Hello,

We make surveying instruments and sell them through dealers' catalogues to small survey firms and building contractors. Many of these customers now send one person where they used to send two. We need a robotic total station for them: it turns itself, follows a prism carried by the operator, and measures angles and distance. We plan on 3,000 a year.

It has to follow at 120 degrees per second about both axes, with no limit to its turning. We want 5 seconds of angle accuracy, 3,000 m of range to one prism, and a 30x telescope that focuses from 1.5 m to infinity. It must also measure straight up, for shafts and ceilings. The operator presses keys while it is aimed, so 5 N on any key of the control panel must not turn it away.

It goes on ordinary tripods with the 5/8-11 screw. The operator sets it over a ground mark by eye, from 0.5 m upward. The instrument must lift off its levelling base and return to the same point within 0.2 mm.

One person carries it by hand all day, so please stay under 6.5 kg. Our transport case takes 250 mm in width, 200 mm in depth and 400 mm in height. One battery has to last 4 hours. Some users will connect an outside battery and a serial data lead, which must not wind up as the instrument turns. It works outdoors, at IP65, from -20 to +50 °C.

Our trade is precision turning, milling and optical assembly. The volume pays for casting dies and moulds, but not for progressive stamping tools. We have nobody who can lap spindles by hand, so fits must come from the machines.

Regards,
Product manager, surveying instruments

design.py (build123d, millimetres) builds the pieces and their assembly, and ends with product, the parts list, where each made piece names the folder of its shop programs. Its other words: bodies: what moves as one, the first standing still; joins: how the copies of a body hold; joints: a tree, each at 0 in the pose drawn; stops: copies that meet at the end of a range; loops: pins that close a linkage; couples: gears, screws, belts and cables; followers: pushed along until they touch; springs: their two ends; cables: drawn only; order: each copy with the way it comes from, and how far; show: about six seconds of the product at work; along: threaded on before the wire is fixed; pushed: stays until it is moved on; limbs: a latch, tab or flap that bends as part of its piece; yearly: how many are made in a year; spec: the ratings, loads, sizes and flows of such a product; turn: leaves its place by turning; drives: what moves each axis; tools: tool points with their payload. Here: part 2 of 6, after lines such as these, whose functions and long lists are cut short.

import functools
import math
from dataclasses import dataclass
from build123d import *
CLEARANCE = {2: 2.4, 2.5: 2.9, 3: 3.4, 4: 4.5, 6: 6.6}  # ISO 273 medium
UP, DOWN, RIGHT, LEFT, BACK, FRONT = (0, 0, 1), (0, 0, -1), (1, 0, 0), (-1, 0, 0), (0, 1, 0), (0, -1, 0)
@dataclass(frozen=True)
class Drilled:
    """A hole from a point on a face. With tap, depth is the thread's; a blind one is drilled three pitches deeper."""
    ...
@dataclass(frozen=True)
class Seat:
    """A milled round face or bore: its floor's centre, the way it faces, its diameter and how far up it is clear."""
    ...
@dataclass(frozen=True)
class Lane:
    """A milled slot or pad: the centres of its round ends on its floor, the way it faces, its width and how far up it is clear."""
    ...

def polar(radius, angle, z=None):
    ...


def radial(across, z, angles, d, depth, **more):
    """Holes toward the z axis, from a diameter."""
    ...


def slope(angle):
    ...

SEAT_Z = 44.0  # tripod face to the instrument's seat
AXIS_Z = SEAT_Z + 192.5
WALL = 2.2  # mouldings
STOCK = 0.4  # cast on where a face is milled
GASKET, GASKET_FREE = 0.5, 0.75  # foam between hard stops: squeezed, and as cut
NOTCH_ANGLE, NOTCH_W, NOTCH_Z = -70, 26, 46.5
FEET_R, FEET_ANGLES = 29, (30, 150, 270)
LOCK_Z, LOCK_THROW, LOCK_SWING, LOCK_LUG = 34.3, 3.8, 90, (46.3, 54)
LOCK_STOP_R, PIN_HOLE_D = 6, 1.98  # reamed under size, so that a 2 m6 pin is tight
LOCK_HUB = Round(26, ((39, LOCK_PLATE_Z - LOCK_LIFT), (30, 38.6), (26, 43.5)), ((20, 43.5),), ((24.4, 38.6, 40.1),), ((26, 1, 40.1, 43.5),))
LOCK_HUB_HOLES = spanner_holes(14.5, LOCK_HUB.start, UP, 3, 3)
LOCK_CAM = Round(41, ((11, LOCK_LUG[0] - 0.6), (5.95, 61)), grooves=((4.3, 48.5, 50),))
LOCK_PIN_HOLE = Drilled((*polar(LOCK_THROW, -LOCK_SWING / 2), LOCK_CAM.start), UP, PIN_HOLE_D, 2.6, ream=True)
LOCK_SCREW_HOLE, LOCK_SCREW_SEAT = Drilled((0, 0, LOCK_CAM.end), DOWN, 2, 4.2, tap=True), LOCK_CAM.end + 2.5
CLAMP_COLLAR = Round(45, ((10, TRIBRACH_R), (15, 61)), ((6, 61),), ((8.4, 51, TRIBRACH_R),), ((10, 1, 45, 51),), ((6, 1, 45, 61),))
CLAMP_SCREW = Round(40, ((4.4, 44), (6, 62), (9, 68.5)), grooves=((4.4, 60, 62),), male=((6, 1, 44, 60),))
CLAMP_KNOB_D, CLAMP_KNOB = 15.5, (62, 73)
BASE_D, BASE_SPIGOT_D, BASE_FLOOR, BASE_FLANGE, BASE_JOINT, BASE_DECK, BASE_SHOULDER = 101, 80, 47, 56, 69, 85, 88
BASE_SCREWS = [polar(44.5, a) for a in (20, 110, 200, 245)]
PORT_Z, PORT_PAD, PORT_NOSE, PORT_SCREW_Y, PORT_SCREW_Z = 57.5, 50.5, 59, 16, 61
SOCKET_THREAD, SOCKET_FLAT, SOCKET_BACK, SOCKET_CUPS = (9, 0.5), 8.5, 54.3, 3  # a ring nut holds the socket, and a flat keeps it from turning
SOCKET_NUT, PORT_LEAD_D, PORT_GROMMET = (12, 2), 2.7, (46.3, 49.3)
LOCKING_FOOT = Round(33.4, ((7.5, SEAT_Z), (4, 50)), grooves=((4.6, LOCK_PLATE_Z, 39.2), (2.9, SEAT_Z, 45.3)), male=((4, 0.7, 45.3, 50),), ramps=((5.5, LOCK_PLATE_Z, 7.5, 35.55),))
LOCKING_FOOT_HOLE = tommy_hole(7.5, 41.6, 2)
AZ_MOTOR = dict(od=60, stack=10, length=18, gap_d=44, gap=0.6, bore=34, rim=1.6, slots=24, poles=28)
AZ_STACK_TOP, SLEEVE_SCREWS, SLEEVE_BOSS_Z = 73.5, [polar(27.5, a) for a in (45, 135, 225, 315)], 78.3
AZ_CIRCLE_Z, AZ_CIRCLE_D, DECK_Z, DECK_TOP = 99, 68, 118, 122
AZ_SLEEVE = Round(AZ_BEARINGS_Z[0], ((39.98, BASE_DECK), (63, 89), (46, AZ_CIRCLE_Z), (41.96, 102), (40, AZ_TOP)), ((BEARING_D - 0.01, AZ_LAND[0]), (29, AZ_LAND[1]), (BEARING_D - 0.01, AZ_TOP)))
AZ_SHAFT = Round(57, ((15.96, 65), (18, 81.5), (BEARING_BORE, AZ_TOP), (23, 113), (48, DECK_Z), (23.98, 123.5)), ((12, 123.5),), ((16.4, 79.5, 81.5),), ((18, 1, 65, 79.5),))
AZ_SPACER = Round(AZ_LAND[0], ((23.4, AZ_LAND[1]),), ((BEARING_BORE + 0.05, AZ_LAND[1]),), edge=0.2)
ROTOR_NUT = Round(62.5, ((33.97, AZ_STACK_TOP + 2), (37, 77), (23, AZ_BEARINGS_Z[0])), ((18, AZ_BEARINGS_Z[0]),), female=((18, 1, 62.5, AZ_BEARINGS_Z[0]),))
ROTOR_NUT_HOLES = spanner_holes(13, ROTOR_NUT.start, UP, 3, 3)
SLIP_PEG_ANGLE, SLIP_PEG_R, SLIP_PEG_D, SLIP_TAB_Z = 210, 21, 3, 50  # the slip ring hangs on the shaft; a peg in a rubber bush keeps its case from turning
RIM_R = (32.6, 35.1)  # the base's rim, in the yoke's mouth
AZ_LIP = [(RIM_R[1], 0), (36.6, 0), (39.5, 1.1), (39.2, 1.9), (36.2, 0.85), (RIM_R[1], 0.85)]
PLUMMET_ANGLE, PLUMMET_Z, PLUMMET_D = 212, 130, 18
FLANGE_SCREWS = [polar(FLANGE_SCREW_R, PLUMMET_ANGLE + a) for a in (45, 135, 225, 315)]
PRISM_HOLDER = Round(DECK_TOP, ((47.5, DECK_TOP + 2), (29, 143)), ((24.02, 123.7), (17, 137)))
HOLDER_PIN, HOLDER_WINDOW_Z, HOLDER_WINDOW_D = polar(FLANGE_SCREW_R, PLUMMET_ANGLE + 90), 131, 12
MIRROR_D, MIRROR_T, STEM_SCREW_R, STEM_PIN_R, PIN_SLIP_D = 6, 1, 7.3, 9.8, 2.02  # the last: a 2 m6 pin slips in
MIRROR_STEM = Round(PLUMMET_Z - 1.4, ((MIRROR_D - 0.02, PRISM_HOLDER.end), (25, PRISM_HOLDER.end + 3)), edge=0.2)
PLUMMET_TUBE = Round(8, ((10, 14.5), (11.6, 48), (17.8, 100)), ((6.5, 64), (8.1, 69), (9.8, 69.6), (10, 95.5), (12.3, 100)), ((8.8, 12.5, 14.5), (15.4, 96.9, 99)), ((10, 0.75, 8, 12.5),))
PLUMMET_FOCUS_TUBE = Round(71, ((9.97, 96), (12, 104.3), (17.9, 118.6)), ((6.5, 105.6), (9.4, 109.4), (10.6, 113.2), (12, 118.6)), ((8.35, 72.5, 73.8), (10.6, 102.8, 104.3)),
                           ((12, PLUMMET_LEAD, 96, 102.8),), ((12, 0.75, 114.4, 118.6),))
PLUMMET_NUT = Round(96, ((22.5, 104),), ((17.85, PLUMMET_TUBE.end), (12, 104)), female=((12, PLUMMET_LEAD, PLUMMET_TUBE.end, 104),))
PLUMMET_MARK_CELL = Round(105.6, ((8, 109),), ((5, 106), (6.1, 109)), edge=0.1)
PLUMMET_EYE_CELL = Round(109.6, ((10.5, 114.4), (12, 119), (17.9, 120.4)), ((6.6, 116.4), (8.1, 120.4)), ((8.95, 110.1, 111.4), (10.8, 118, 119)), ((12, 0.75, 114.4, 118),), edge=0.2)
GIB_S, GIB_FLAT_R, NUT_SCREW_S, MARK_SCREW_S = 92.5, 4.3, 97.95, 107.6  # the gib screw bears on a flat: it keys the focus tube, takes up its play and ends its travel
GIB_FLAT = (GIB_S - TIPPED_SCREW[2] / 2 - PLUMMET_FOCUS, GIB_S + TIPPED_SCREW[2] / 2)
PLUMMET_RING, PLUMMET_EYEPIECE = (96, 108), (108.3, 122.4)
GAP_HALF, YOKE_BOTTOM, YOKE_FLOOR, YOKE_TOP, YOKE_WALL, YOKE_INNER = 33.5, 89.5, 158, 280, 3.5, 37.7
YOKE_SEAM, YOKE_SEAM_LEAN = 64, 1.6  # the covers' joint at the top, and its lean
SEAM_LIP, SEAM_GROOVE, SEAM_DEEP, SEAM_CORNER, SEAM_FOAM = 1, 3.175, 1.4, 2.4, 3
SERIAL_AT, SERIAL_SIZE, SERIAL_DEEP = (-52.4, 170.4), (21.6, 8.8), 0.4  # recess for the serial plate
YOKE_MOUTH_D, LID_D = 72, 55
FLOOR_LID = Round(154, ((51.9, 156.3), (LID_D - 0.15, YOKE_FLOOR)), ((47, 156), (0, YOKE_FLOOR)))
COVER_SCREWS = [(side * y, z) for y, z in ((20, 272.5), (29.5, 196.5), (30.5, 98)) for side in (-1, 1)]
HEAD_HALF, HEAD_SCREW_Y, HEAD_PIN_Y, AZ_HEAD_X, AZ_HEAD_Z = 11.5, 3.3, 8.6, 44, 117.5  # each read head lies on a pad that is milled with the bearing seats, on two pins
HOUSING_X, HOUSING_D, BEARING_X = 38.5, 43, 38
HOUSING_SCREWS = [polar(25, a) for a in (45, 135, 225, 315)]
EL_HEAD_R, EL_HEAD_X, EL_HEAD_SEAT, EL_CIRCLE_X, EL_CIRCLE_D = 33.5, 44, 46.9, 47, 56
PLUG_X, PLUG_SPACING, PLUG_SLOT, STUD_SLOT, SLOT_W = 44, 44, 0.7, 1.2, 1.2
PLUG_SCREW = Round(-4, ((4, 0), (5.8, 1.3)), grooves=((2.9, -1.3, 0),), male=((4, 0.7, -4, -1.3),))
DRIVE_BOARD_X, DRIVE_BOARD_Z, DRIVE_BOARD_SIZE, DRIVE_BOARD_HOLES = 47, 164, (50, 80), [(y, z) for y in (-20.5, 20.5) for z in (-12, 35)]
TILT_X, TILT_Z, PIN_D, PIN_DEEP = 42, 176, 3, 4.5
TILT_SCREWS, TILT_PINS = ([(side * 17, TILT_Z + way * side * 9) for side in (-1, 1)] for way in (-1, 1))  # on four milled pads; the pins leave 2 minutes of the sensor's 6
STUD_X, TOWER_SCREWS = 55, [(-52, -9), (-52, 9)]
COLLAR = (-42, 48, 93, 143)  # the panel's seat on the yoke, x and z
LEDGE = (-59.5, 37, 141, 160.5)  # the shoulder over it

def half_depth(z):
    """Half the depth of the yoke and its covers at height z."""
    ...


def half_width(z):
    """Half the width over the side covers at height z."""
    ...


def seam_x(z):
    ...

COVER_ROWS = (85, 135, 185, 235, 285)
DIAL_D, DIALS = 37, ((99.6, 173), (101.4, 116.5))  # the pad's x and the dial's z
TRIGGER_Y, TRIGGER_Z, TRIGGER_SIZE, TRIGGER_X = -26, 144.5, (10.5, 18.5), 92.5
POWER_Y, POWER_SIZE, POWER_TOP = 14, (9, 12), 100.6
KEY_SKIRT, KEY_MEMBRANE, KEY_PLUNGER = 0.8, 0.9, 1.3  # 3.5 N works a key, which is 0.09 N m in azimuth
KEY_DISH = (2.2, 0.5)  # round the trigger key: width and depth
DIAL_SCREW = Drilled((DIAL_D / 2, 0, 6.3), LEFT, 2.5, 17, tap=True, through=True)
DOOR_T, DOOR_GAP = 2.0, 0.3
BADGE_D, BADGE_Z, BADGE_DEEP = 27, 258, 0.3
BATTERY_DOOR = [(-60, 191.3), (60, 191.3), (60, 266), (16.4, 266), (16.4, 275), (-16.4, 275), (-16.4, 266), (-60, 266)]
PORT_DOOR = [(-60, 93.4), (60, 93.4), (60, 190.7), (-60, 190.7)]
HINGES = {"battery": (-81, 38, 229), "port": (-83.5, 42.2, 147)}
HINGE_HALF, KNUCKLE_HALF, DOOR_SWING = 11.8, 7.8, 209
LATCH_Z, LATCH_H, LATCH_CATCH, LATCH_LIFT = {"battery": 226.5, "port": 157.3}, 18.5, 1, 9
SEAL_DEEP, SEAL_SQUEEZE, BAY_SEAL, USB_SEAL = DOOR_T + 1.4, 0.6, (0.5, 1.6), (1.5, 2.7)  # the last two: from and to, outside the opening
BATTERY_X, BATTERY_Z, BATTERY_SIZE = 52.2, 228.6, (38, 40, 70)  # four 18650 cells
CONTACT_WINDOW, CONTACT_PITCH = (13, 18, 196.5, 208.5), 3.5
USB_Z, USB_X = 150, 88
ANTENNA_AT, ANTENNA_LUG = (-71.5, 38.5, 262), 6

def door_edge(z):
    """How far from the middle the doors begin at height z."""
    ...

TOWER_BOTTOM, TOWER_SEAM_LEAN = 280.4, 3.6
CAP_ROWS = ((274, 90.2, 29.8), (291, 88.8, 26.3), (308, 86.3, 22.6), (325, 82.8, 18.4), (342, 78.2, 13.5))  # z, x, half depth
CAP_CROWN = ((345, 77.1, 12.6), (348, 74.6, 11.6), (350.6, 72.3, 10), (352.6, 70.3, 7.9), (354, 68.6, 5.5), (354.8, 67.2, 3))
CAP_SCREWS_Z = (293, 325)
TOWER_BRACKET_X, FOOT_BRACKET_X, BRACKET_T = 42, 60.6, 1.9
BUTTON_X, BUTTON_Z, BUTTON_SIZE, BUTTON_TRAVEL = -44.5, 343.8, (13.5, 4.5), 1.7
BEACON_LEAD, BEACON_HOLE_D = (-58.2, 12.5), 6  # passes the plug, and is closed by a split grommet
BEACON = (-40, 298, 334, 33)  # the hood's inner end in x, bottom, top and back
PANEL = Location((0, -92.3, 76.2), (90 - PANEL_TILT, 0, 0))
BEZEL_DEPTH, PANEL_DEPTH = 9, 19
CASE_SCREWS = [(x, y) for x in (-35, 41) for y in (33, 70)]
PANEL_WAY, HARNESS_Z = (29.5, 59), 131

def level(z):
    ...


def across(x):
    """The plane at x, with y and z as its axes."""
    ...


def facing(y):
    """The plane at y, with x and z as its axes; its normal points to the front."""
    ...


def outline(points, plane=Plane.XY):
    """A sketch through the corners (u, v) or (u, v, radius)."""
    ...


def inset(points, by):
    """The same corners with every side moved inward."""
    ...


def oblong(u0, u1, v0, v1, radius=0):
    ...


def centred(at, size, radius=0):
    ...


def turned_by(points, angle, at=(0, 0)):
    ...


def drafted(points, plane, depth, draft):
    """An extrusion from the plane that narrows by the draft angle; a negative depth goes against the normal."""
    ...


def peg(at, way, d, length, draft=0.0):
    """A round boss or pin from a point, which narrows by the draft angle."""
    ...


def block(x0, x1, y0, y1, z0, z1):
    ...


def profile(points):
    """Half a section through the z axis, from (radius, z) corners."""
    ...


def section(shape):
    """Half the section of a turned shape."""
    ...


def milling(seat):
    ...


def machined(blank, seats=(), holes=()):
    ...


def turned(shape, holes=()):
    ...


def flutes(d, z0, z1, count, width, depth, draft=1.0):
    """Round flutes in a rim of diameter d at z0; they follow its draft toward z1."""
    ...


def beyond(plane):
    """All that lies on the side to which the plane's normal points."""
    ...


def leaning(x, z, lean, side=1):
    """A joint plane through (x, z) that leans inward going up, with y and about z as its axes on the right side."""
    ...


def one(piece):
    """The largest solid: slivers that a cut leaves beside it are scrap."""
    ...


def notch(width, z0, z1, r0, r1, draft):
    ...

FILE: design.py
def make_lock_hub():
    return turned(LOCK_HUB, LOCK_HUB_HOLES)


LOCK_FLAT = (5, 56)  # across the flat, and where it begins


def make_lock_cam():
    with BuildPart() as cam:
        add(turned(LOCK_CAM, [LOCK_PIN_HOLE, LOCK_SCREW_HOLE]))
        add(block(LOCK_FLAT[0] - 3, 5, -5, 5, LOCK_FLAT[1], 70), mode=Mode.SUBTRACT)
    return cam.part


def make_lock_knob():
    root = LOCK_LUG[1] - 0.6
    with BuildPart() as knob:
        add(drafted(centred((0, 0), (12.4, 22), 4), level(root + 3), 9.8, 2))
        fillet(knob.faces().sort_by(Axis.Z)[-1].edges(), 2.5)
        add(peg((0, 0, root + 3), DOWN, 13.4, 3, 1))
        with BuildSketch(level(root)):  # way of the stop pin
            SlotArc(Edge.make_circle(LOCK_STOP_R, start_angle=-LOCK_SWING / 2, end_angle=LOCK_SWING / 2), 2.1)
        extrude(amount=3, mode=Mode.SUBTRACT)
        add([peg((0, 0, root), UP, 6.5, LOCK_FLAT[1] + 0.3 - root, 2), d_bore(6.1, LOCK_FLAT[0] + 0.1, LOCK_FLAT[1], LOCK_CAM.end)], mode=Mode.SUBTRACT)
        add([peg((0, 0, LOCK_CAM.end), UP, CLEARANCE[2], 3), peg((0, 0, LOCK_SCREW_SEAT), UP, 4.4, 4, -2)], mode=Mode.SUBTRACT)
        add([drafted(centred((0, way * 8), (7, 2.4), 1), level(root + 3), 7, 2) for way in (-1, 1)], mode=Mode.SUBTRACT)
    return knob.part


def make_clamp_collar():
    return turned(CLAMP_COLLAR, [CLAMP_COLLAR_HOLE])


CLAMP_COLLAR_HOLE = Drilled((-7.5, 0, 57), RIGHT, 1.5, 1.5)


def make_clamp_screw():
    return turned(CLAMP_SCREW)


def make_clamp_knob():
    (z0, z1), r, (head, floor) = CLAMP_KNOB, CLAMP_KNOB_D / 2, CLAMP_SCREW.outside[-1]
    with BuildPart() as knob:
        revolve(profile([(head / 2 - 0.02, z0), (r, z0), (r - 0.2, z1, 0.7), (0, z1), (0, z1 - WALL), (3.2, z1 - WALL), (3.4, floor), (head / 2 - 0.02, floor)]), Axis.Z)
        add(flutes(CLAMP_KNOB_D, z0 + 1, z1, 36, 0.8, 0.3), mode=Mode.SUBTRACT)
    return knob.part


# ---------------------------------------------------------------- base and azimuth axis
PORT = Location((0, 0, PORT_Z), (0, 0, NOTCH_ANGLE)) * Location((0, 0, 0), (90, 90, 0))  # z outward, y up


@functools.cache
def lower_base_casting():
    r, s = BASE_D / 2, BASE_SPIGOT_D / 2
    with BuildPart() as case:
        revolve(profile([(0, SEAT_Z - 0.4), (s + 0.3, SEAT_Z - 0.4), (s + 0.6, BASE_FLANGE, 0.8), (r - 0.3, BASE_FLANGE, 1), (r, BASE_JOINT + 0.4), (0, BASE_JOINT + 0.4)]), Axis.Z)
        add(notch(44, BASE_JOINT + 0.4, BASE_FLANGE + 0.2, 38, PORT_PAD + 0.15, 0.7))  # pad of the connector
        add(notch(22, BASE_FLANGE + 1, NOTCH_Z + 0.6, 36, PORT_PAD - 0.3, 1))  # key in the tribrach's notch
        with BuildPart(mode=Mode.SUBTRACT):
            revolve(profile([(0, BASE_FLOOR), (s - 3.6, BASE_FLOOR, 1.5), (s - 3.1, BASE_FLANGE + 3.3, 1.5), (r - 3.7, BASE_FLANGE + 3.3, 1), (r - 3.2, BASE_JOINT + 1), (0, BASE_JOINT + 1)]), Axis.Z)
            add(notch(16, BASE_JOINT + 1, NOTCH_Z + 3.4, 30, PORT_PAD - 3, 2))
            add([peg((*polar(FEET_R, a), BASE_FLOOR - 1), UP, 9.6, 10.5, 3) for a in FEET_ANGLES], mode=Mode.SUBTRACT)
            add(peg((*polar(SLIP_PEG_R, SLIP_PEG_ANGLE), BASE_FLOOR - 1), UP, SLIP_PEG_D + 0.2, 7.5, 1), mode=Mode.SUBTRACT)
            add([peg((x, y, BASE_FLANGE + 2), UP, 9, 14, 2) for x, y in BASE_SCREWS], mode=Mode.SUBTRACT)
            add([peg(tuple((PORT * Pos(y, 0, 45.2)).position)[:2] + (BASE_FLANGE + 2,), UP, 7.5, 8.5, 2) for y in (-PORT_SCREW_Y, PORT_SCREW_Y)], mode=Mode.SUBTRACT)
        add(peg((0, 0, BASE_FLOOR + 0.1), DOWN, 12, 5, 3), mode=Mode.SUBTRACT)
    return case.part


def port_point(across, up, out):
    return tuple((PORT * Pos(across, up, out)).position)


PORT_IN = polar(-1, NOTCH_ANGLE, 0)
BASE_RING_Z = BASE_JOINT - 0.8  # floor of the O-ring's rebate
LOWER_BASE_SEATS = [Seat((0, 0, SEAT_Z), DOWN, 84, 1), Seat((0, 0, BASE_JOINT), UP, 114, 1, cored=78), Seat((0, 0, BASE_JOINT - 1.5), UP, 96, 2, fit=True, cored=78), Seat((0, 0, BASE_RING_Z), UP, 98.6, 1, cored=95),
                    Seat((0, 0, BASE_FLOOR - 1.5), UP, 15.1, 2, cored=11.5)]
LOWER_BASE_HOLES = [
    *(Drilled((*polar(FEET_R, a), SEAT_Z), UP, 4, 7.2, tap=True) for a in FEET_ANGLES),
    *(Drilled((x, y, BASE_JOINT - 1.5), DOWN, 3, 7, tap=True) for x, y in BASE_SCREWS),
    *(Drilled(port_point(y, PORT_SCREW_Z - PORT_Z, PORT_PAD), PORT_IN, 2.5, 4.6, tap=True) for y in (-PORT_SCREW_Y, PORT_SCREW_Y)),
    Drilled(port_point(0, 0, PORT_PAD), PORT_IN, 9, 4.2, through=True),
]
SPIGOT_LANDS = (NOTCH_ANGLE + 27, NOTCH_ANGLE + 333)  # the spigot is cut true on either side of the key


def make_lower_base_case():
    with BuildPart() as case:
        add(machined(lower_base_casting(), LOWER_BASE_SEATS, LOWER_BASE_HOLES))
        add(spigot_cut(), mode=Mode.SUBTRACT)
    return case.part


def spigot_cut(cutter=9.525):
    r, top = BASE_SPIGOT_D / 2, BASE_FLANGE - 0.7
    with BuildPart() as cut:
        with BuildSketch(level(SEAT_Z - 1)):
            SlotArc(Edge.make_circle(r + cutter / 2, start_angle=SPIGOT_LANDS[0], end_angle=SPIGOT_LANDS[1]), cutter)
        extrude(amount=top - SEAT_Z + 1)
    return cut.part


@functools.cache
def upper_base_casting():
    r = BASE_D / 2
    with BuildPart() as case:
        seat, low = AZ_MOTOR["od"] / 2, AZ_STACK_TOP - AZ_MOTOR["stack"] - 0.4
        revolve(profile([(19.3, BASE_DECK + 0.4), (RIM_R[0], BASE_DECK + 0.4, 0.3), (RIM_R[0] + 0.3, 93), (RIM_R[1] - 0.2, 93), (RIM_R[1], BASE_SHOULDER), (42.5, BASE_SHOULDER, 1), (r - 0.3, 77, 3), (r, BASE_JOINT), (48, BASE_JOINT),
                         (47.9, BASE_JOINT - 1.4), (45.8, BASE_JOINT - 1.4), (45.6, 76.5, 2), (40, 83.8, 1.5), (seat + 4.4, 82.8, 1), (seat + 3.4, low), (seat - 0.4, low), (seat - 0.7, AZ_STACK_TOP - 0.4),
                         (seat - 1.1, AZ_STACK_TOP - 0.4), (seat - 1.3, 81.4), (19.5, 81.4)]), Axis.Z)
        add([peg((x, y, 82), DOWN, 7.4, 82 - SLEEVE_BOSS_Z, 2) for x, y in SLEEVE_SCREWS])
        inside = Solid.revolve(profile([(30, 60), (47.4, 60), (47.8, 77), (41.5, 86), (30, 86)]), 360, Axis.Z)
        add([peg((x, y, 86), DOWN, 10.2, 86 - BASE_JOINT + 1.25, 2.5) & inside for x, y in BASE_SCREWS])
        add([peg((x, y, BASE_JOINT + 2.5), UP, 6, 20, -2) for x, y in BASE_SCREWS], mode=Mode.SUBTRACT)
    return case.part


UPPER_BASE_SEATS = [Seat((0, 0, BASE_DECK), UP, 64, 1, cored=38), Seat((0, 0, 81), UP, 40, 5, fit=True, through=True, cored=38.5), Seat((0, 0, AZ_STACK_TOP), DOWN, AZ_MOTOR["od"] + 0.05, 11, fit=True, cored=57.5)]
UPPER_BASE_HOLES = [*(Drilled((x, y, BASE_DECK), DOWN, 3, BASE_DECK - SLEEVE_BOSS_Z, tap=True, through=True) for x, y in SLEEVE_SCREWS), *(Drilled((x, y, BASE_JOINT + 2.5), DOWN, CLEARANCE[3], 4, through=True) for x, y in BASE_SCREWS)]


def make_upper_base_case():
    return machined(upper_base_casting(), UPPER_BASE_SEATS, UPPER_BASE_HOLES)


def make_locking_foot():
    return turned(LOCKING_FOOT, [LOCKING_FOOT_HOLE])


def make_port_housing():
    top = PORT_SCREW_Z - PORT_Z
    with BuildPart() as housing:
        add(drafted([(-22, -1.2, 2), (-10.5, -1.2, 1), (-10.5, -10.3, 7), (10.5, -10.3, 7), (10.5, -1.2, 1), (22, -1.2, 2), (22, 9, 2), (-22, 9, 2)], level(PORT_PAD + 0.1), 2.6, 3))
        add(peg((0, 0, PORT_PAD + 2), UP, 16, PORT_NOSE - PORT_PAD - 2, 1.5))
        add(peg((0, 0, PORT_NOSE - WALL), DOWN, SOCKET_NUT[0] + 0.6, 8, -1), mode=Mode.SUBTRACT)
        add([d_bore(SOCKET_THREAD[0] + 0.1, SOCKET_FLAT + 0.1, 45, 65), *(peg((x, top, 45), UP, CLEARANCE[2.5], 10) for x in (-PORT_SCREW_Y, PORT_SCREW_Y))], mode=Mode.SUBTRACT)
    return housing.part


def make_port_cap():
    with BuildPart() as cap:
        revolve(profile([(5.35, 60.5), (6.6, 60.5), (6.6, 62.5), (7.1, 62.5), (7, 68, 0.8), (0, 68.2), (0, 66), (5.35, 66)]), Axis.Z)
    return cap.part


SLEEVE_HOLES = [Drilled((x, y, AZ_SLEEVE.outside[1][1]), DOWN, CLEARANCE[3], 4, through=True) for x, y in SLEEVE_SCREWS]
SHAFT_HOLES = [Drilled((x, y, DECK_Z), DOWN, 4, 5, tap=True, through=True) for x, y in FLANGE_SCREWS]


def make_azimuth_sleeve():
    return turned(AZ_SLEEVE, SLEEVE_HOLES)


def make_azimuth_shaft():
    return turned(AZ_SHAFT, SHAFT_HOLES)


def make_rotor_nut():
    return turned(ROTOR_NUT, ROTOR_NUT_HOLES)


def make_bearing_spacer():
    return turned(AZ_SPACER)


def lip_seal(corners):
    with BuildPart() as seal:
        revolve(profile(corners), Axis.Z)
    return seal.part


def make_azimuth_seal():
    """A greased lip of 40 Shore A, bent 0.4 by the yoke: 1 N, and 0.015 N m of drag."""
    return lip_seal(AZ_LIP)


# ---------------------------------------------------------------- optical plummet
PLUMMET = Location((0, 0, PLUMMET_Z), (0, 0, PLUMMET_ANGLE)) * Location((0, 0, 0), (90, 90, 0))
HOLDER_D, HOLDER_FLANGE = PRISM_HOLDER.outside[1][0], PRISM_HOLDER.outside[0][1]
HOLDER_HOLES = [*radial(HOLDER_D, PLUMMET_Z, [PLUMMET_ANGLE], 10, 8.5, tap=True, through=True, pitch=0.75), *radial(HOLDER_D, HOLDER_WINDOW_Z, [PLUMMET_ANGLE + 180], HOLDER_WINDOW_D, 8.5, through=True),
                Drilled((0, 0, PRISM_HOLDER.end), DOWN, MIRROR_D, 6, through=True, ream=True), Drilled(polar(STEM_PIN_R, PLUMMET_ANGLE + 90, PRISM_HOLDER.end), DOWN, PIN_HOLE_D, 4, ream=True),
                *(Drilled(polar(STEM_SCREW_R, PLUMMET_ANGLE + a, PRISM_HOLDER.end), DOWN, 2, 6, tap=True, through=True) for a in (0, 180)),
                Drilled((*HOLDER_PIN, HOLDER_FLANGE), DOWN, 2, 2, through=True, ream=True), *(Drilled((x, y, HOLDER_FLANGE), DOWN, CLEARANCE[4], 2, through=True) for x, y in FLANGE_SCREWS)]
GIB_HOLES = radial(PLUMMET_TUBE.outside[-1][0], GIB_S, [0], 3, 4.3, tap=True, through=True)
MARK_SCREWS = radial(PLUMMET_FOCUS_TUBE.outside[-1][0], MARK_SCREW_S, (0, 90, 180, 270), 2, 4.4, tap=True, through=True)
NUT_SCREWS = radial(PLUMMET_NUT.outside[0][0], NUT_SCREW_S, (90, 270), 2, 2.4, tap=True, through=True)


def make_prism_holder():
    return turned(PRISM_HOLDER, HOLDER_HOLES)


STEM_HOLES = [Drilled((side * STEM_SCREW_R, 0, MIRROR_STEM.end), DOWN, CLEARANCE[2], 3, through=True) for side in (-1, 1)]
STEM_SLOT = Lane(*((0, STEM_PIN_R + way * 0.3, PRISM_HOLDER.end + 2.3) for way in (-1, 1)), DOWN, PIN_SLIP_D, 2.3)
MIRROR_FACE = Plane((0, 0, PLUMMET_Z), z_dir=(1, 0, -1))  # it looks down the shaft and out along the tube


def make_mirror_stem():
    with BuildPart() as stem:
        add(turned(MIRROR_STEM, STEM_HOLES))
        add([beyond(MIRROR_FACE.offset(-MIRROR_T)) & beyond(level(PRISM_HOLDER.end - 1).reverse()), milling(STEM_SLOT)], mode=Mode.SUBTRACT)
    return stem.part


def make_plummet_tube():
    return turned(PLUMMET_TUBE, GIB_HOLES)


def make_plummet_focus_tube():
    with BuildPart() as tube:
        add(turned(PLUMMET_FOCUS_TUBE, MARK_SCREWS))
        add(block(GIB_FLAT_R, 6, -5, 5, *GIB_FLAT), mode=Mode.SUBTRACT)
    return tube.part


def make_plummet_nut():
    return turned(PLUMMET_NUT, NUT_SCREWS)


def make_plummet_mark_cell():
    return turned(PLUMMET_MARK_CELL)


def make_plummet_eye_cell():
    return turned(PLUMMET_EYE_CELL)


def make_plummet_ring():
    (z0, z1), (nut, floor) = PLUMMET_RING, PLUMMET_NUT.outside[0]
    with BuildPart() as piece:
        revolve(profile([(nut / 2 + 0.15, z0), (15, z0), (14.85, z0 + 7, 1), (11, z1), (9.15, z1), (9.25, floor), (nut / 2 + 0.03, floor)]), Axis.Z)
        add(flutes(30, z0 + 1, z0 + 9, 24, 2, 0.6), mode=Mode.SUBTRACT)
    return piece.part


def make_plummet_eyepiece():
    (z0, z1), floor = PLUMMET_EYEPIECE, PLUMMET_EYE_CELL.end
    with BuildPart() as piece:
        revolve(profile([(9.25, z0), (10.8, z0), (10.4, z1, 0.9), (8.6, z1), (4, floor + 1), (3.5, floor + 1), (3.5, floor), (8.98, floor)]), Axis.Z)
        add([drafted(turned_by(oblong(9.6, 11.4, -1.9, 1.9, 0.3), a), level(z0), z1 - z0 - 2, 2.5) for a in range(0, 360, 45)])  # tapering ribs
    return piece.part


# ---------------------------------------------------------------- yoke
def yoke_seam(side=1, off=0.0):
    return leaning(YOKE_SEAM + off, YOKE_TOP, YOKE_SEAM_LEAN, side)


def yoke_profile(x, wall, bottom, top, radius, roof=0.0):
    """The yoke seen from the side, a wall inside its skin."""
    low, middle, high = ((half_depth(z) - wall, z) for z in (bottom, (bottom + top) / 2, top))
    edges = [Edge.make_three_point_arc(*((side * y, z) for y, z in (low, middle, high))) for side in (-1, 1)]
    ridge = [(-high[0], top), *([(0, top + roof)] if roof else []), high]
    edges += [Edge.make_line(a, b) for a, b in [*zip(ridge, ridge[1:]), ((-low[0], bottom), low)]]
    face = Face(Wire(edges))
    return across(x) * face.fillet_2d(radius, [v for v in face.vertices() if abs(v.X) > 1])


def seam_line(off):
    """The rim in the plane of a cover's joint, off inside the skin."""
    corner = SEAM_CORNER + SEAM_LIP + SEAM_GROOVE / 2 - off
    return Pos(0, -YOKE_TOP) * across(0).to_local_coords(yoke_profile(0, off, YOKE_BOTTOM + off, YOKE_TOP - off, corner))


def seam_groove(side):
    floor = seam_line(SEAM_LIP).cut(seam_line(SEAM_LIP + SEAM_GROOVE)).faces()[0]
    return Solid.extrude(yoke_seam(side, -SEAM_DEEP) * floor, (side * (SEAM_DEEP + 1), 0, 0))


def bearing_core(side):
    return peg((side * 30, 0, AXIS_Z), (side, 0, 0), HOUSING_D - 1.6, 12, -2)


def yoke_mouth():
    return peg((0, 0, YOKE_BOTTOM - 1), UP, YOKE_MOUTH_D + 0.6, 15, 1.5)


def yoke_room(side):
    """What the side core forms: an upright's pocket and half the tunnel under the floor."""
    with BuildPart() as room:
        loft([yoke_profile(side * x, YOKE_WALL - 0.2 + g, YOKE_BOTTOM + YOKE_WALL + g, YOKE_TOP - YOKE_WALL - g, 3) for x, g in ((72, 0), (0, 72 * slope(0.9)))], ruled=True)
        add(drafted(oblong(-50, 50, YOKE_FLOOR - 4.8, 300), across(0), side * YOKE_INNER, 1), mode=Mode.SUBTRACT)
    return room.part


def panel_point(x, y, z):
    return tuple((PANEL * Pos(x, y, z)).position)


PANEL_IN = tuple(Vector(panel_point(0, 0, -1)) - Vector(panel_point(0, 0, 0)))
PANEL_SEAT = Plane(PANEL * Pos(0, 0, -PANEL_DEPTH - GASKET))


def screw_web(y, z, half, within):
    """Ties a cover screw's boss to the nearest wall, and ends within that wall."""
    if YOKE_FLOOR < z < AXIS_Z:
        return oblong(y, math.copysign(half_depth(z) - within, y), z - half, z + half)
    return oblong(y - half, y + half, z, YOKE_TOP - within if z > AXIS_Z else YOKE_BOTTOM + within)


def cover_webs():
    return [drafted(screw_web(y, z, 3.4, 1), across(seam_x(z)), 35, -0.6) for y, z in COVER_SCREWS if not YOKE_FLOOR < z < AXIS_Z]


def cover_boss_x(z):
    return seam_x(z) - 0.3

@functools.cache
def yoke_casting():
    with BuildPart() as yoke:
        extrude(yoke_profile(-72, 0, YOKE_BOTTOM, YOKE_TOP + 0.25, 2.5, roof=0.5), 144, dir=RIGHT)
        add(drafted(oblong(*LEDGE, 7), facing(-40), 2.9, 35))
        half = [(GAP_HALF, YOKE_FLOOR, 4), (GAP_HALF, YOKE_TOP - 2, 3), (GAP_HALF + 4, YOKE_TOP + 2), (GAP_HALF + 4, 320)]
        gap = [*half, *((-p[0], *p[1:]) for p in half[::-1])]
        add([drafted(gap, facing(0), way * 50, -0.8) for way in (-1, 1)], mode=Mode.SUBTRACT)
        for way in (-1, 1):  # soft bevel round the gap
            levels = (YOKE_FLOOR - 4, 200, 240, 284)
            for side in (-1, 1):
                bevels = [outline([(side * 30, way * (half_depth(z) - 6.5)), (side * 45, way * (half_depth(z) + 3.1)), (side * 30, way * (half_depth(z) + 3.1))], level(z)) for z in levels]
                add(Solid.make_loft([b.outer_wire() for b in bevels]) & beyond(Plane((0, way * 35, YOKE_FLOOR - 0.2), z_dir=(0, way * 0.3, 1))), mode=Mode.SUBTRACT)
        x, z = SERIAL_AT
        lean = (half_depth(z - 1) - half_depth(z + 1)) / 2
        add(drafted(centred((0, 0), SERIAL_SIZE, 2), Plane((x, SERIAL_DEEP - half_depth(z), z), RIGHT, (0, -1, lean)), 1, -15), mode=Mode.SUBTRACT)
        for side in (-1, 1):
            add(yoke_room(side), mode=Mode.SUBTRACT)
        for side in (-1, 1):
            way = (side, 0, 0)
            add(drafted(oblong(-39.5, 39.5, DECK_Z - 0.5, DECK_TOP + 1), across(0), side * (AZ_HEAD_X - 1), 0.6))  # deck for the azimuth shaft
            add(drafted(centred((0, AZ_HEAD_Z + 0.4), (2 * HEAD_HALF + 2.4, 8.6), 3.5), across(0), side * (AZ_HEAD_X + STOCK), 1))
            add(peg((side * 36, 0, AXIS_Z), way, 60, HOUSING_X + 0.5 - 36, 5))  # seat of the bearing housing
            for y, z in COVER_SCREWS:
                root, tip = YOKE_INNER - 0.2, cover_boss_x(z) + STOCK
                if z > YOKE_FLOOR:
                    add(peg((side * root, y, z), way, 7.2 + (tip - root) * 2 * slope(0.8), tip - root, 0.8))
                    add(drafted(screw_web(y, z, 3.3, 2), across(side * root), side * (tip - root - 1.2), 0.8))
                else:  # a rib along the tunnel's floor
                    half = [(3.1, YOKE_BOTTOM + 2), (3.1, z + 1.3), (1.3, z + 3.1)]
                    add(drafted([*((y + u, v) for u, v in half), *((y - u, v) for u, v in half[::-1])], across(side * tip), -side * tip, -0.7))
                    add(drafted(oblong(math.copysign(28, y), math.copysign(40, y), YOKE_BOTTOM + 2, z + 4.6), across(0), side * 19, 1))  # beside the mouth it joins the wall
            add(bearing_core(side), mode=Mode.SUBTRACT)
        for y, z in DRIVE_BOARD_HOLES:
            root = 36 if DRIVE_BOARD_Z + z > YOKE_FLOOR else 0
            add(peg((root, y, DRIVE_BOARD_Z + z), RIGHT, 6.4 + (DRIVE_BOARD_X - root) * 2 * slope(1), DRIVE_BOARD_X - root, 1))
        for y, z in TILT_SCREWS + TILT_PINS:
            add(peg((-36, y, z), LEFT, 8, TILT_X + 0.4 - 36, 2))
        for way in (-1, 1):
            add(drafted(centred((0, AXIS_Z + way * EL_HEAD_R), (2 * HEAD_HALF + 2, 8.8), 3.5), across(-36), 36 - EL_HEAD_X - STOCK, 2))
        for x, y, reach in ((STUD_X, 0, 61), *((x, y, 58) for x, y in TOWER_SCREWS)):  # pads under the top
            add(drafted(oblong(y - 4.5, y + 4.5, YOKE_TOP - 6.2, YOKE_TOP - 1, 1), across(math.copysign(36, x)), math.copysign(reach - 36, x), 1))
        with BuildPart() as collar:  # sloping seat of the panel
            add(drafted(oblong(*COLLAR, 6), facing(-40), 30, 1))
            add(drafted(inset(oblong(*COLLAR[:3], COLLAR[3] + 1.2, 6), 4.2), facing(-40), 30, -1), mode=Mode.SUBTRACT)
            for x, y in CASE_SCREWS:
                z, r, wall = panel_point(x, y, -PANEL_DEPTH - 4)[2], 3.7 if y > CASE_SCREWS[0][1] else 4.1, math.copysign(1, x)
                add(drafted([(x + 5 * wall, z - r), (x - r * wall, z - r, r - 0.1), (x - r * wall, z + r, r - 0.1), (x + 5 * wall, z + r)], facing(-40), 30, 1))
            add(beyond(PANEL_SEAT), mode=Mode.SUBTRACT)
        add(yoke_mouth(), mode=Mode.SUBTRACT)
        for side in (-1, 1):
            add(beyond(yoke_seam(side)), mode=Mode.SUBTRACT)
    return yoke.part


PLUGS = [Plane((PLUG_X, -half_depth(z) + 0.35, z), (1, 0, 0), FRONT) for z in (AXIS_Z - PLUG_SPACING / 2, AXIS_Z + PLUG_SPACING / 2)]
YOKE_SEATS = [
    *(Seat((side * 50, 0, YOKE_TOP), UP, 76, 2) for side in (-1, 1)),
    Seat((0, 0, FLOOR_LID.outside[0][1]), UP, LID_D, 3),
    Seat((0, 0, 147), UP, 52, 11, through=True),
    Seat((0, 0, DECK_TOP), UP, 48, 2),
    Seat((0, 0, DECK_Z), DOWN, 50, 5.5),
    Seat((0, 0, DECK_TOP + 1), DOWN, 24, 6, fit=True, through=True),
    *(Seat((side * HOUSING_X, 0, AXIS_Z), (side, 0, 0), 58, 1, cored=HOUSING_D - 1.6) for side in (-1, 1)),
    *(Seat((side * 32.5, 0, AXIS_Z), (side, 0, 0), HOUSING_D, 7, fit=True, through=True, cored=HOUSING_D - 1.6) for side in (-1, 1)),
    *(Seat(tuple(plug.origin), FRONT, 6.4, 2) for plug in PLUGS),
    *(Seat((-TILT_X, y, z), LEFT, 9, 0.6) for y, z in TILT_SCREWS + TILT_PINS),
    *(Seat((side * cover_boss_x(z), y, z), (side, 0, 0), 11, 0.6) for side in (-1, 1) for y, z in COVER_SCREWS),
]
HEAD_PADS = [*(Lane((side * AZ_HEAD_X, -HEAD_HALF, AZ_HEAD_Z), (side * AZ_HEAD_X, HEAD_HALF, AZ_HEAD_Z), (side, 0, 0), 12.7, STOCK + 0.1) for side in (1, -1)),
             *(Lane((-EL_HEAD_X, -10.8, z), (-EL_HEAD_X, 10.8, z), LEFT, 9.525, STOCK + 0.1) for z in (AXIS_Z + way * (EL_HEAD_R - 1.3) for way in (1, -1)))]
HEAD_SEATS = [(AZ_HEAD_X, AZ_HEAD_Z), (-AZ_HEAD_X, AZ_HEAD_Z), (-EL_HEAD_X, AXIS_Z + EL_HEAD_R), (-EL_HEAD_X, AXIS_Z - EL_HEAD_R)]
HEAD_PIN_HOLES = [Drilled((x, y, z), LEFT if x > 0 else RIGHT, PIN_D - 0.02, PIN_DEEP + 0.7, ream=True) for x, z in HEAD_SEATS for y in (-HEAD_PIN_Y, HEAD_PIN_Y)]
TILT_PIN_HOLES = [Drilled((-TILT_X, y, z), RIGHT, PIN_D - 0.02, PIN_DEEP + 0.7, ream=True) for y, z in TILT_PINS]
YOKE_HOLES = [
    *(Drilled((side * cover_boss_x(z), y, z), (-side, 0, 0), 3, 7, tap=True) for side in (-1, 1) for y, z in COVER_SCREWS),
    *(Drilled((side * HOUSING_X, y, AXIS_Z + z), (-side, 0, 0), 2.5, 5.2, tap=True, through=True) for side in (-1, 1) for y, z in HOUSING_SCREWS),
    *(Drilled((x, y, z), LEFT if x > 0 else RIGHT, 2.5, 5.8, tap=True) for x, z in HEAD_SEATS for y in (-HEAD_SCREW_Y, HEAD_SCREW_Y)),
    *(Drilled((DRIVE_BOARD_X, y, DRIVE_BOARD_Z + z), LEFT, 2.5, 6, tap=True) for y, z in DRIVE_BOARD_HOLES),
    *(Drilled((-TILT_X, y, z), RIGHT, 2.5, 4.6, tap=True) for y, z in TILT_SCREWS),
    *(Drilled((x, y, YOKE_TOP), DOWN, 4, 6.2, tap=True, through=True) for x, y in ((STUD_X, 0), *TOWER_SCREWS)),
    *(Drilled((x, y, DECK_TOP), DOWN, CLEARANCE[4], 4, through=True) for x, y in FLANGE_SCREWS),
    *(Drilled(panel_point(x, y, -PANEL_DEPTH - GASKET), PANEL_IN, 3, 4.6, tap=True) for x, y in CASE_SCREWS),
    *(Drilled(tuple(plug.origin), BACK, 4, 4.4, tap=True, through=True) for plug in PLUGS),
    Drilled((PANEL_WAY[0], -half_depth(HARNESS_Z), HARNESS_Z), BACK, 13, 5.5, through=True),
    Drilled(polar(90, PLUMMET_ANGLE, PLUMMET_Z), polar(-1, PLUMMET_ANGLE, 0), PLUMMET_D, 43),
    Drilled((*BEACON_LEAD, YOKE_TOP), DOWN, BEACON_HOLE_D, 6.4, through=True),
    Drilled((*HOLDER_PIN, DECK_TOP), DOWN, PIN_HOLE_D, DECK_TOP - DECK_Z, through=True, ream=True),
]


def make_yoke():
    with BuildPart() as yoke:
        add(machined(yoke_casting(), YOKE_SEATS + HEAD_PADS, YOKE_HOLES + TILT_PIN_HOLES + HEAD_PIN_HOLES))
        add([seam_groove(side) for side in (-1, 1)], mode=Mode.SUBTRACT)
    return yoke.part


def make_floor_lid():
    return turned(FLOOR_LID)


def make_plug_screw():
    with BuildPart() as plug:
        revolve(section(PLUG_SCREW), Axis.Z)
        add(block(-SLOT_W / 2, SLOT_W / 2, -4, 4, PLUG_SCREW.end - PLUG_SLOT, 3), mode=Mode.SUBTRACT)
    return plug.part


# ---------------------------------------------------------------- side covers; each is drawn for the right side and mirrored for the left
def shell_row(x, half, z, wall=0.0, root=56):
    """A cover in plan: front face, bevel and crowned flank."""
    corners = [(root, half * 1.04, 0), (x - 0.26 * half, 0.87 * half, 0.13 * half), (x, 0.5 * half, 0.16 * half)]
    corners = [*((u, -v, r) for u, v, r in corners), (x + 0.02 * half, 0, 4 * half), *corners[::-1]]
    return outline(inset(corners, wall) if wall else corners, level(z)).outer_wire()


@functools.cache
def cover_skin(wall=0.0):
    """The side cover as a solid, a wall inside its skin."""
    with BuildPart() as skin:
        add(Solid.make_loft([shell_row(half_width(z), half_depth(z) - 0.2, z, wall) for z in COVER_ROWS]))
        ends = [(50, YOKE_BOTTOM - 0.3), (110, YOKE_BOTTOM + 0.7), (110, YOKE_TOP - 0.9), (50, YOKE_TOP + 0.1)]
        extrude(outline(inset(ends, wall), facing(60)), 120, mode=Mode.INTERSECT)
        if wall < 3:
            rims = [e for e in skin.edges() if e.bounding_box().size.Z < 2 and e.bounding_box().max.X > 62]
            fillet(rims, 3.4 - wall)
    return skin.part


def screw_wells():
    return [peg((seam_x(z) + 3, y, z), RIGHT, 6, 40, -0.6) for y, z in COVER_SCREWS]


def screw_holes():
    return [peg((60, y, z), RIGHT, CLEARANCE[3], 15) for y, z in COVER_SCREWS]


def trigger_shape(grow=0.0):
    return inset(centred((TRIGGER_Y, TRIGGER_Z), TRIGGER_SIZE, 4.6), -grow)


def power_shape(grow=0.0):
    return inset(centred((POWER_Y, TRIGGER_Z), POWER_SIZE, 4.2), -grow)


SIDE_KEYS = ((trigger_shape, TRIGGER_Y), (power_shape, POWER_Y))


def side_marks():
    """The round recess for a badge, and the instrument height mark under it."""
    floor = half_width(AXIS_Z) + 0.1
    dashes = [drafted(centred((way * 5.5, AXIS_Z), (6, 0.6)), across(floor - 0.1), 2, -15) for way in (-1, 1)]
    return [peg((85, 0, BADGE_Z), RIGHT, BADGE_D - 0.8, 15, -3).cut(cover_skin(BADGE_DEEP)), peg((floor, 0, AXIS_Z), RIGHT, 1.2, 2, -25), *dashes]


def make_right_cover():
    with BuildPart() as room:
        add(cover_skin(WALL))
        add([peg((cover_boss_x(z), y, z), RIGHT, 9.2, 40, -0.6) for y, z in COVER_SCREWS], mode=Mode.SUBTRACT)
        add(cover_webs(), mode=Mode.SUBTRACT)
        add([peg((x - 2.6, 0, z), RIGHT, 27, 8, -20) for x, z in DIALS], mode=Mode.SUBTRACT)
        add([drafted(shape(2), across(TRIGGER_X - 2), 15, -1) for shape, y in SIDE_KEYS], mode=Mode.SUBTRACT)
    with BuildPart() as cover:
        add(cover_skin())
        add([peg((x - 4, 0, z), RIGHT, DIAL_D + 3.5, 4, 14) for x, z in DIALS])
        add([peg((x, 0, z), RIGHT, DIAL_D + 1.2, 4, -20) for x, z in DIALS], mode=Mode.SUBTRACT)
        add(room.part, mode=Mode.SUBTRACT)
        add(beyond(yoke_seam(1, GASKET).reverse()), mode=Mode.SUBTRACT)
        add([peg((cover_boss_x(z), y, z), RIGHT, 6.6, 2, -1) for y, z in COVER_SCREWS])
        add(screw_wells(), mode=Mode.SUBTRACT)
        add(screw_holes(), mode=Mode.SUBTRACT)
        add([drafted(shape(0.2), across(TRIGGER_X), 15, -1) for shape, y in SIDE_KEYS], mode=Mode.SUBTRACT)
        add([*(peg((85, y, TRIGGER_Z), RIGHT, 4, 10) for shape, y in SIDE_KEYS), *(peg((90, 0, z), RIGHT, 9.2, 15) for x, z in DIALS)], mode=Mode.SUBTRACT)
        add(drafted(trigger_shape(KEY_DISH[0]), across(TRIGGER_X - 2), 15, -3).cut(cover_skin(KEY_DISH[1])), mode=Mode.SUBTRACT)
        add(side_marks(), mode=Mode.SUBTRACT)
    return cover.part


def door_zone(points, grow=0.0):
    """All that lies outside a door's edge."""
    plane = leaning(door_edge(266) - grow, 266, 1.6)
    return drafted(inset(points, -grow), across(75), 30, -0.7) & beyond(plane)


DOORS_TOGETHER = [*PORT_DOOR[:2], *((y + (0 < y < 20), z) for y, z in BATTERY_DOOR[2:])]  # the tongue swings 1 mm toward the hinge


def hinge_lug(name, z0, z1, root, draft):
    """A lug from x = root to the hinge pin, whose end is round about it."""
    x, y, z = HINGES[name]
    way = math.copysign(1, -x - root)
    lug = outline([(root, y - 11), (-x + way * 2.6, y - 11), (-x + way * 2.6, y + 2.6, 2.6), (root, y + 2.6 + abs(x + root) * slope(1))], level(z + z0 - 1))
    return Solid.extrude(lug, (0, 0, z1 - z0 + 2)) & drafted(oblong(0, 60, z + z0, z + z1), across(root), way * 25, draft)


def latch_place(name):
    """The latch's own frame on the left side: its origin is on the front face at the door's edge."""
    z = LATCH_Z[name]
    lean = math.degrees(math.atan(0.9 * (half_depth(z - 1) - half_depth(z + 1)) / 2))
    return Location((-door_edge(z), -0.885 * half_depth(z), z), (-lean, 0, 0))


def flipped(shape):
    return shape.mirror(Plane.YZ)


BAY = centred((0, BATTERY_Z), (BATTERY_SIZE[1] + 0.4, BATTERY_SIZE[2] + 0.4), 3)
USB_WELL = centred((0, USB_Z), (24, 40), 3)


def band_round(opening, inner, outer):
    """A band round an opening behind a door, down to the seal's depth under the skin."""
    with BuildPart() as band:
        add(drafted(inset(opening, -outer), across(80), 25, -1))
        add(drafted(inset(opening, -inner), across(80), 25, 1), mode=Mode.SUBTRACT)
        add(cover_skin(SEAL_DEEP), mode=Mode.SUBTRACT)
    return band.part


def catch(name):
    """The pocket that a latch's nose drops into."""
    return drafted(oblong(LATCH_CATCH, LATCH_CATCH + 2.2, -6.6, 6.6), facing(0.45), 30, -2.5).moved(latch_place(name))


@functools.cache
def left_cover_blank():
    with BuildPart() as room:
        add(cover_skin(WALL))
        add(door_zone([(y, z + 2 * (z > 270)) for y, z in DOORS_TOGETHER], WALL).cut(cover_skin(DOOR_T + DOOR_GAP + WALL)), mode=Mode.SUBTRACT)
        add([peg((cover_boss_x(z), y, z), RIGHT, 9.2, 40, -0.6) for y, z in COVER_SCREWS], mode=Mode.SUBTRACT)
        add(cover_webs(), mode=Mode.SUBTRACT)
        add(drafted(inset(USB_WELL, -2), across(USB_X - 2), 15, -1), mode=Mode.SUBTRACT)
    with BuildPart() as cover:
        add(cover_skin())
        add(door_zone(DOORS_TOGETHER).cut(cover_skin(DOOR_T + DOOR_GAP)), mode=Mode.SUBTRACT)
        for name in HINGES:
            for z0, z1 in ((-HINGE_HALF, -KNUCKLE_HALF - 0.2), (KNUCKLE_HALF + 0.2, HINGE_HALF)):
                add(hinge_lug(name, z0, z1, 62, 0.6).cut(door_zone(DOORS_TOGETHER, 0.01) & beyond(facing(HINGES[name][1] - 2.7))))
        x, y, z = ANTENNA_AT
        add(drafted([(25, z - ANTENNA_LUG), (y + 4.6, z - ANTENNA_LUG, 1), (y + 4.6, z, 1), (25, z)], across(62), -x + 4.6 - 62, 0.6))
        add(room.part, mode=Mode.SUBTRACT)
        add(beyond(yoke_seam(1, GASKET).reverse()), mode=Mode.SUBTRACT)
        add(drafted(inset(BAY, -2), across(BATTERY_X - 2), 46, -0.6) & cover_skin(DOOR_T + DOOR_GAP + 1).fuse(block(45, 62, -30, 30, 180, 270)))
        add([peg((cover_boss_x(z), y, z), RIGHT, 6.6, 2, -1) for y, z in COVER_SCREWS])
        add(drafted(BAY, across(BATTERY_X), 50, -0.6), mode=Mode.SUBTRACT)
        add([band_round(BAY, -1, BAY_SEAL[1]), band_round(USB_WELL, *USB_SEAL)], mode=Mode.SUBTRACT)
        add(drafted(USB_WELL, across(USB_X), 15, -1), mode=Mode.SUBTRACT)
        add([block(80, 95, -6, 6, USB_Z - 15, USB_Z + 15), block(BATTERY_X - 3, BATTERY_X + 1, *CONTACT_WINDOW)], mode=Mode.SUBTRACT)  # ports, battery contacts
        add(screw_wells(), mode=Mode.SUBTRACT)
        add(screw_holes(), mode=Mode.SUBTRACT)
        mirror(about=Plane.YZ, mode=Mode.REPLACE)
        for name in LATCH_Z:
            add(catch(name), mode=Mode.SUBTRACT)
    return cover.part


LEFT_COVER_HOLES = [*(Drilled((x, y, z + HINGE_HALF), DOWN, 2.05, 2 * HINGE_HALF, through=True) for x, y, z in HINGES.values()),
                    Drilled(ANTENNA_AT, DOWN, 5, ANTENNA_LUG, through=True), Drilled((ANTENNA_AT[0], ANTENNA_AT[1] + 4.6, ANTENNA_AT[2] - ANTENNA_LUG / 2), FRONT, 3.2, 17, through=True),
                    Drilled(polar(98, PLUMMET_ANGLE, PLUMMET_Z), polar(-1, PLUMMET_ANGLE, 0), PLUMMET_D, 36, through=True)]


def make_left_cover():
    return machined(left_cover_blank(), holes=LEFT_COVER_HOLES)


LATCH_SEAT = [(-7.1, 6.7), (-9.7, 10.4)]
LATCH_TIP = LATCH_CATCH + 1.9
LATCH_SECTION = [(-11.2, 9.4, 0.5), (-5.5, -0.5, 4), (-2, -1.9), (LATCH_TIP, -2.8, 0.5), (LATCH_TIP, -1.3), (LATCH_CATCH + 0.8, 0.3), (LATCH_CATCH + 0.1, 0.3), (LATCH_CATCH + 0.1, -1.05), (-1.8, -0.5),
                 (-4.6, 0.7, 2.4), (-7.7, 5.9), *LATCH_SEAT]


def make_door_latch():
    with BuildPart() as latch:
        add([drafted(LATCH_SECTION, level(0), way * LATCH_H / 2, 0.5) for way in (-1, 1)])
        add([drafted(oblong(-1.6, -0.4, -3, -1.5, 0.5), level(0), way * 7.5, 0.5) for way in (-1, 1)])  # finger rib
        add([block(LATCH_CATCH, 6, -1.2, 1, way * 6.2, way * 12) for way in (-1, 1)], mode=Mode.SUBTRACT)
    return latch.part


def door_blank(name, points):
    x, y, z = HINGES[name]
    with BuildPart() as door:
        add(cover_skin() & door_zone(points, -DOOR_GAP))
        edge = door_edge(z) + DOOR_GAP
        knuckle = outline([(-x - 2.6, y - 2.6, 2.5), (edge - 0.4, y - 2.62), (edge - 0.4, y - 14), (edge + 6.5, y - 14), (edge + 3, y + 2.7, 2), (-x - 2.6, y + 2.6, 2.5)], level(z - 12))
        ends = oblong(0, 60, z - KNUCKLE_HALF, z + KNUCKLE_HALF)
        add(Solid.extrude(knuckle, (0, 0, 24)) & drafted(ends, across(edge), 12, 0.6).fuse(drafted(ends, across(edge), -12, 0.6)))
        add(beyond(leaning(door_edge(266) + DOOR_GAP, 266, 1.6).reverse()) & beyond(facing(y - 2.65)), mode=Mode.SUBTRACT)
        add(cover_skin(DOOR_T), mode=Mode.SUBTRACT)
        if name == "battery":  # ribs that keep the battery in
            add([drafted(centred((0, BATTERY_Z + way * 18), (16, 1.5)), across(BATTERY_X + BATTERY_SIZE[0] + 0.2), 10, -0.7) & cover_skin(DOOR_T / 2) for way in (-1, 1)])
            add(side_marks(), mode=Mode.SUBTRACT)
        mirror(about=Plane.YZ, mode=Mode.REPLACE)
        seat = [*LATCH_SEAT, (-20, 10.4), (-20, 5.9), (-7.7, 5.9)]
        add(Solid.extrude(outline(seat, level(-LATCH_H / 2 - 0.1)), (0, 0, LATCH_H + 0.2)).moved(latch_place(name)), mode=Mode.SUBTRACT)
    return one(door.part)


def door_hole(name):
    x, y, z = HINGES[name]
    return Drilled((x, y, z + KNUCKLE_HALF), DOWN, 2.1, 2 * KNUCKLE_HALF, through=True)


def make_battery_door():
    return machined(door_blank("battery", BATTERY_DOOR), holes=[door_hole("battery")])


def make_port_door():
    return machined(door_blank("port", PORT_DOOR), holes=[door_hole("port")])


def cover_gasket():
    """The gasket's outline in its own plane."""
    with BuildSketch() as gasket:
        add(seam_line(SEAM_LIP + 0.1))
        add(seam_line(SEAM_LIP + 0.1 + SEAM_FOAM), mode=Mode.SUBTRACT)
    return gasket.sketch


def make_right_gasket():
    with BuildPart() as gasket:
        extrude(cover_gasket(), SEAM_FOAM, dir=UP)
    return gasket.part


def make_left_gasket():
    with BuildPart() as gasket:
        extrude(cover_gasket(), SEAM_FOAM, dir=UP)
        add(block(30, 50, PLUMMET_Z - YOKE_TOP - PLUMMET_D / 2, PLUMMET_Z - YOKE_TOP + PLUMMET_D / 2, 0, SEAM_FOAM), mode=Mode.SUBTRACT)
    return gasket.part


def d_bore(d, flat, z0, z1):
    """Room for a shaft with a flat."""
    return peg((0, 0, z0), UP, d, z1 - z0) & block(-d, flat - d / 2, -d, d, z0, z1)


def jog_dial_blank():
    r = DIAL_D / 2
    with BuildPart() as dial:
        revolve(profile([(0, 10.8), (r - 6.5, 10.4), (r - 6, 9.9), (r - 0.8, 10.1, 1.6), (r - 0.5, 0.5), (r - 2.6, 0.5), (r - 3, 7.8, 0.8), (5.2, 8.4, 0.6), (5, 4), (0, 4)]), Axis.Z)
        add(drafted(oblong(3.5, 8, -2.5, 2.5), level(9), -5.2, 1))  # boss of the set screw
        add(d_bore(6.1, 4.6, 3, 8.8), mode=Mode.SUBTRACT)
        for angle in (15 * k + 7.5 for k in range(24)):  # ribs on the rim, which run over the crown
            add([drafted(turned_by(oblong(r - 2, r, -0.65, 0.65, 0.4), angle), level(0.5), 9.3, 1), drafted(turned_by(oblong(r - 5, r - 0.4, -0.55, 0.55, 0.4), angle), level(9), 1.7, 3)])
    return dial.part


def make_jog_dial():
    return machined(jog_dial_blank(), holes=[DIAL_SCREW])


def side_key(shape, y, face):
    """A thin skirt and a membrane, which carries the plunger."""
    with BuildPart() as hollow:
        add(drafted(shape(-KEY_SKIRT), across(TRIGGER_X), 12, 2))
        add(beyond(face.offset(-KEY_MEMBRANE)), mode=Mode.SUBTRACT)
        fillet(hollow.faces().sort_by(Axis.X)[-1].edges(), 0.4)
    with BuildPart() as key:
        add(drafted(shape(), across(TRIGGER_X), 12, 2))
        add(beyond(face), mode=Mode.SUBTRACT)
        fillet(key.faces().sort_by(Axis.X)[-1].edges(), 1.1)
        add(hollow.part, mode=Mode.SUBTRACT)
        add(peg((TRIGGER_X - KEY_PLUNGER, y, TRIGGER_Z), RIGHT, 3.3, 12, -3).cut(beyond(face.offset(-KEY_MEMBRANE / 2))))
    return key.part


def make_trigger_key():
    face = Plane((100, TRIGGER_Y, TRIGGER_Z), (0, 0, 1), (1, -0.55, 0))
    with BuildPart() as key:
        add(side_key(trigger_shape, TRIGGER_Y, face))
        add([peg(face.from_local_coords((2.3 * r, 2.6 * c, -0.3)), face.z_dir, 1.7, 0.7, 35) for r in range(-2, 3) for c in (-1, 0, 1)])  # grip dots
    return key.part


def make_power_key():
    return side_key(power_shape, POWER_Y, across(POWER_TOP))


# ---------------------------------------------------------------- handle
def tower_seam(side=1, off=0.0):
    return leaning(YOKE_SEAM + off, YOKE_TOP, TOWER_SEAM_LEAN, side)


@functools.cache
def cap_skin(wall=0.0):
    def row(z, x, half):
        steep = max(0, z - CAP_ROWS[-1][0]) / 13
        low = z - wall * steep
        return shell_row(x, half * 0.985, low, wall * (1 - 0.75 * steep ** 2), root=54).rotate(Axis((60, 0, low), BACK), 1.2)
    with BuildPart() as skin:
        add(Solid.make_loft([row(*r) for r in CAP_ROWS]))
        add(Solid.make_loft([row(*r) for r in (CAP_ROWS[-1], *CAP_CROWN)], ruled=True))
        add(beyond(Plane((64, 0, TOWER_BOTTOM + wall), z_dir=(slope(0.6), 0, -1))), mode=Mode.SUBTRACT)
    return skin.part


def hood(x, way, length, wall=0.0):
    return drafted(inset(oblong(5, BEACON[3], BEACON[1], BEACON[2], 4), wall), across(x), way * length, 1.5)


def cap(floor, hooded):
    """The grey cap of the tower or of the handle's foot, drawn on the right; floor is where its bosses end."""
    with BuildPart() as room:
        add(cap_skin(WALL))
        if hooded:
            add(hood(56, 1, 9.5, WALL))
        else:
            add(drafted(oblong(-20, 20, 337.5, 343.6), across(73), 15, -1), mode=Mode.SUBTRACT)
    with BuildPart() as piece:
        add(cap_skin())
        if hooded:
            add(hood(56, 1, 9.5 + WALL))
        add(room.part, mode=Mode.SUBTRACT)
        add(beyond(tower_seam(1, 0.1).reverse()), mode=Mode.SUBTRACT)
        for z in CAP_SCREWS_Z:
            add(peg((floor, 0, z), RIGHT, 9.2, 30, -0.6) & cap_skin(1.0))
            add([peg((floor + 3, 0, z), RIGHT, 6, 30, -0.6), peg((55, 0, z), RIGHT, CLEARANCE[3 if hooded else 2], 15)], mode=Mode.SUBTRACT)
        if not hooded:
            add(drafted(oblong(-16, 16, 339.6, 342.1), across(75.5), 10, -2), mode=Mode.SUBTRACT)  # slot for a measuring tape's hook
    return piece.part


CAP_FLOOR = FOOT_BRACKET_X + BRACKET_T


def make_tower_cap():
    with BuildPart() as piece:
        add(cap(CAP_FLOOR, True))
        mirror(about=Plane.YZ, mode=Mode.REPLACE)
    return piece.part


def make_foot_cap():
    return cap(CAP_FLOOR, False)


def button_shape(grow=0.0):
    return inset(centred((BUTTON_X, BUTTON_Z), BUTTON_SIZE, 2.1), -grow)


def label_step(deeper=0.0):
    """The flat for the label on the tower's front."""
    return drafted([(-31, 293.8 - deeper), (-23.05 + deeper, 294.1 - deeper), (-18.45 + deeper, 326 + deeper), (-31, 326 + deeper)], across(-59.5 - deeper), 30 + deeper, -0.7)


def button_hole():
    return drafted(button_shape(0.15), facing(-8.5), 50, -0.6)


def tower_openings():
    """The floor is open for the bracket, and the hood for the beacon's window."""
    return [drafted(oblong(-21.5, 21.5, TOWER_BOTTOM - 3, TOWER_BOTTOM + 5), across(-70), 70 - TOWER_BRACKET_X + 0.5, 3),
            drafted(oblong(27, BEACON[3] + 4, BEACON[1] + 4.5, BEACON[2] - 4.5), across(-70), 70 + BEACON[0] - 3.5, 3)]
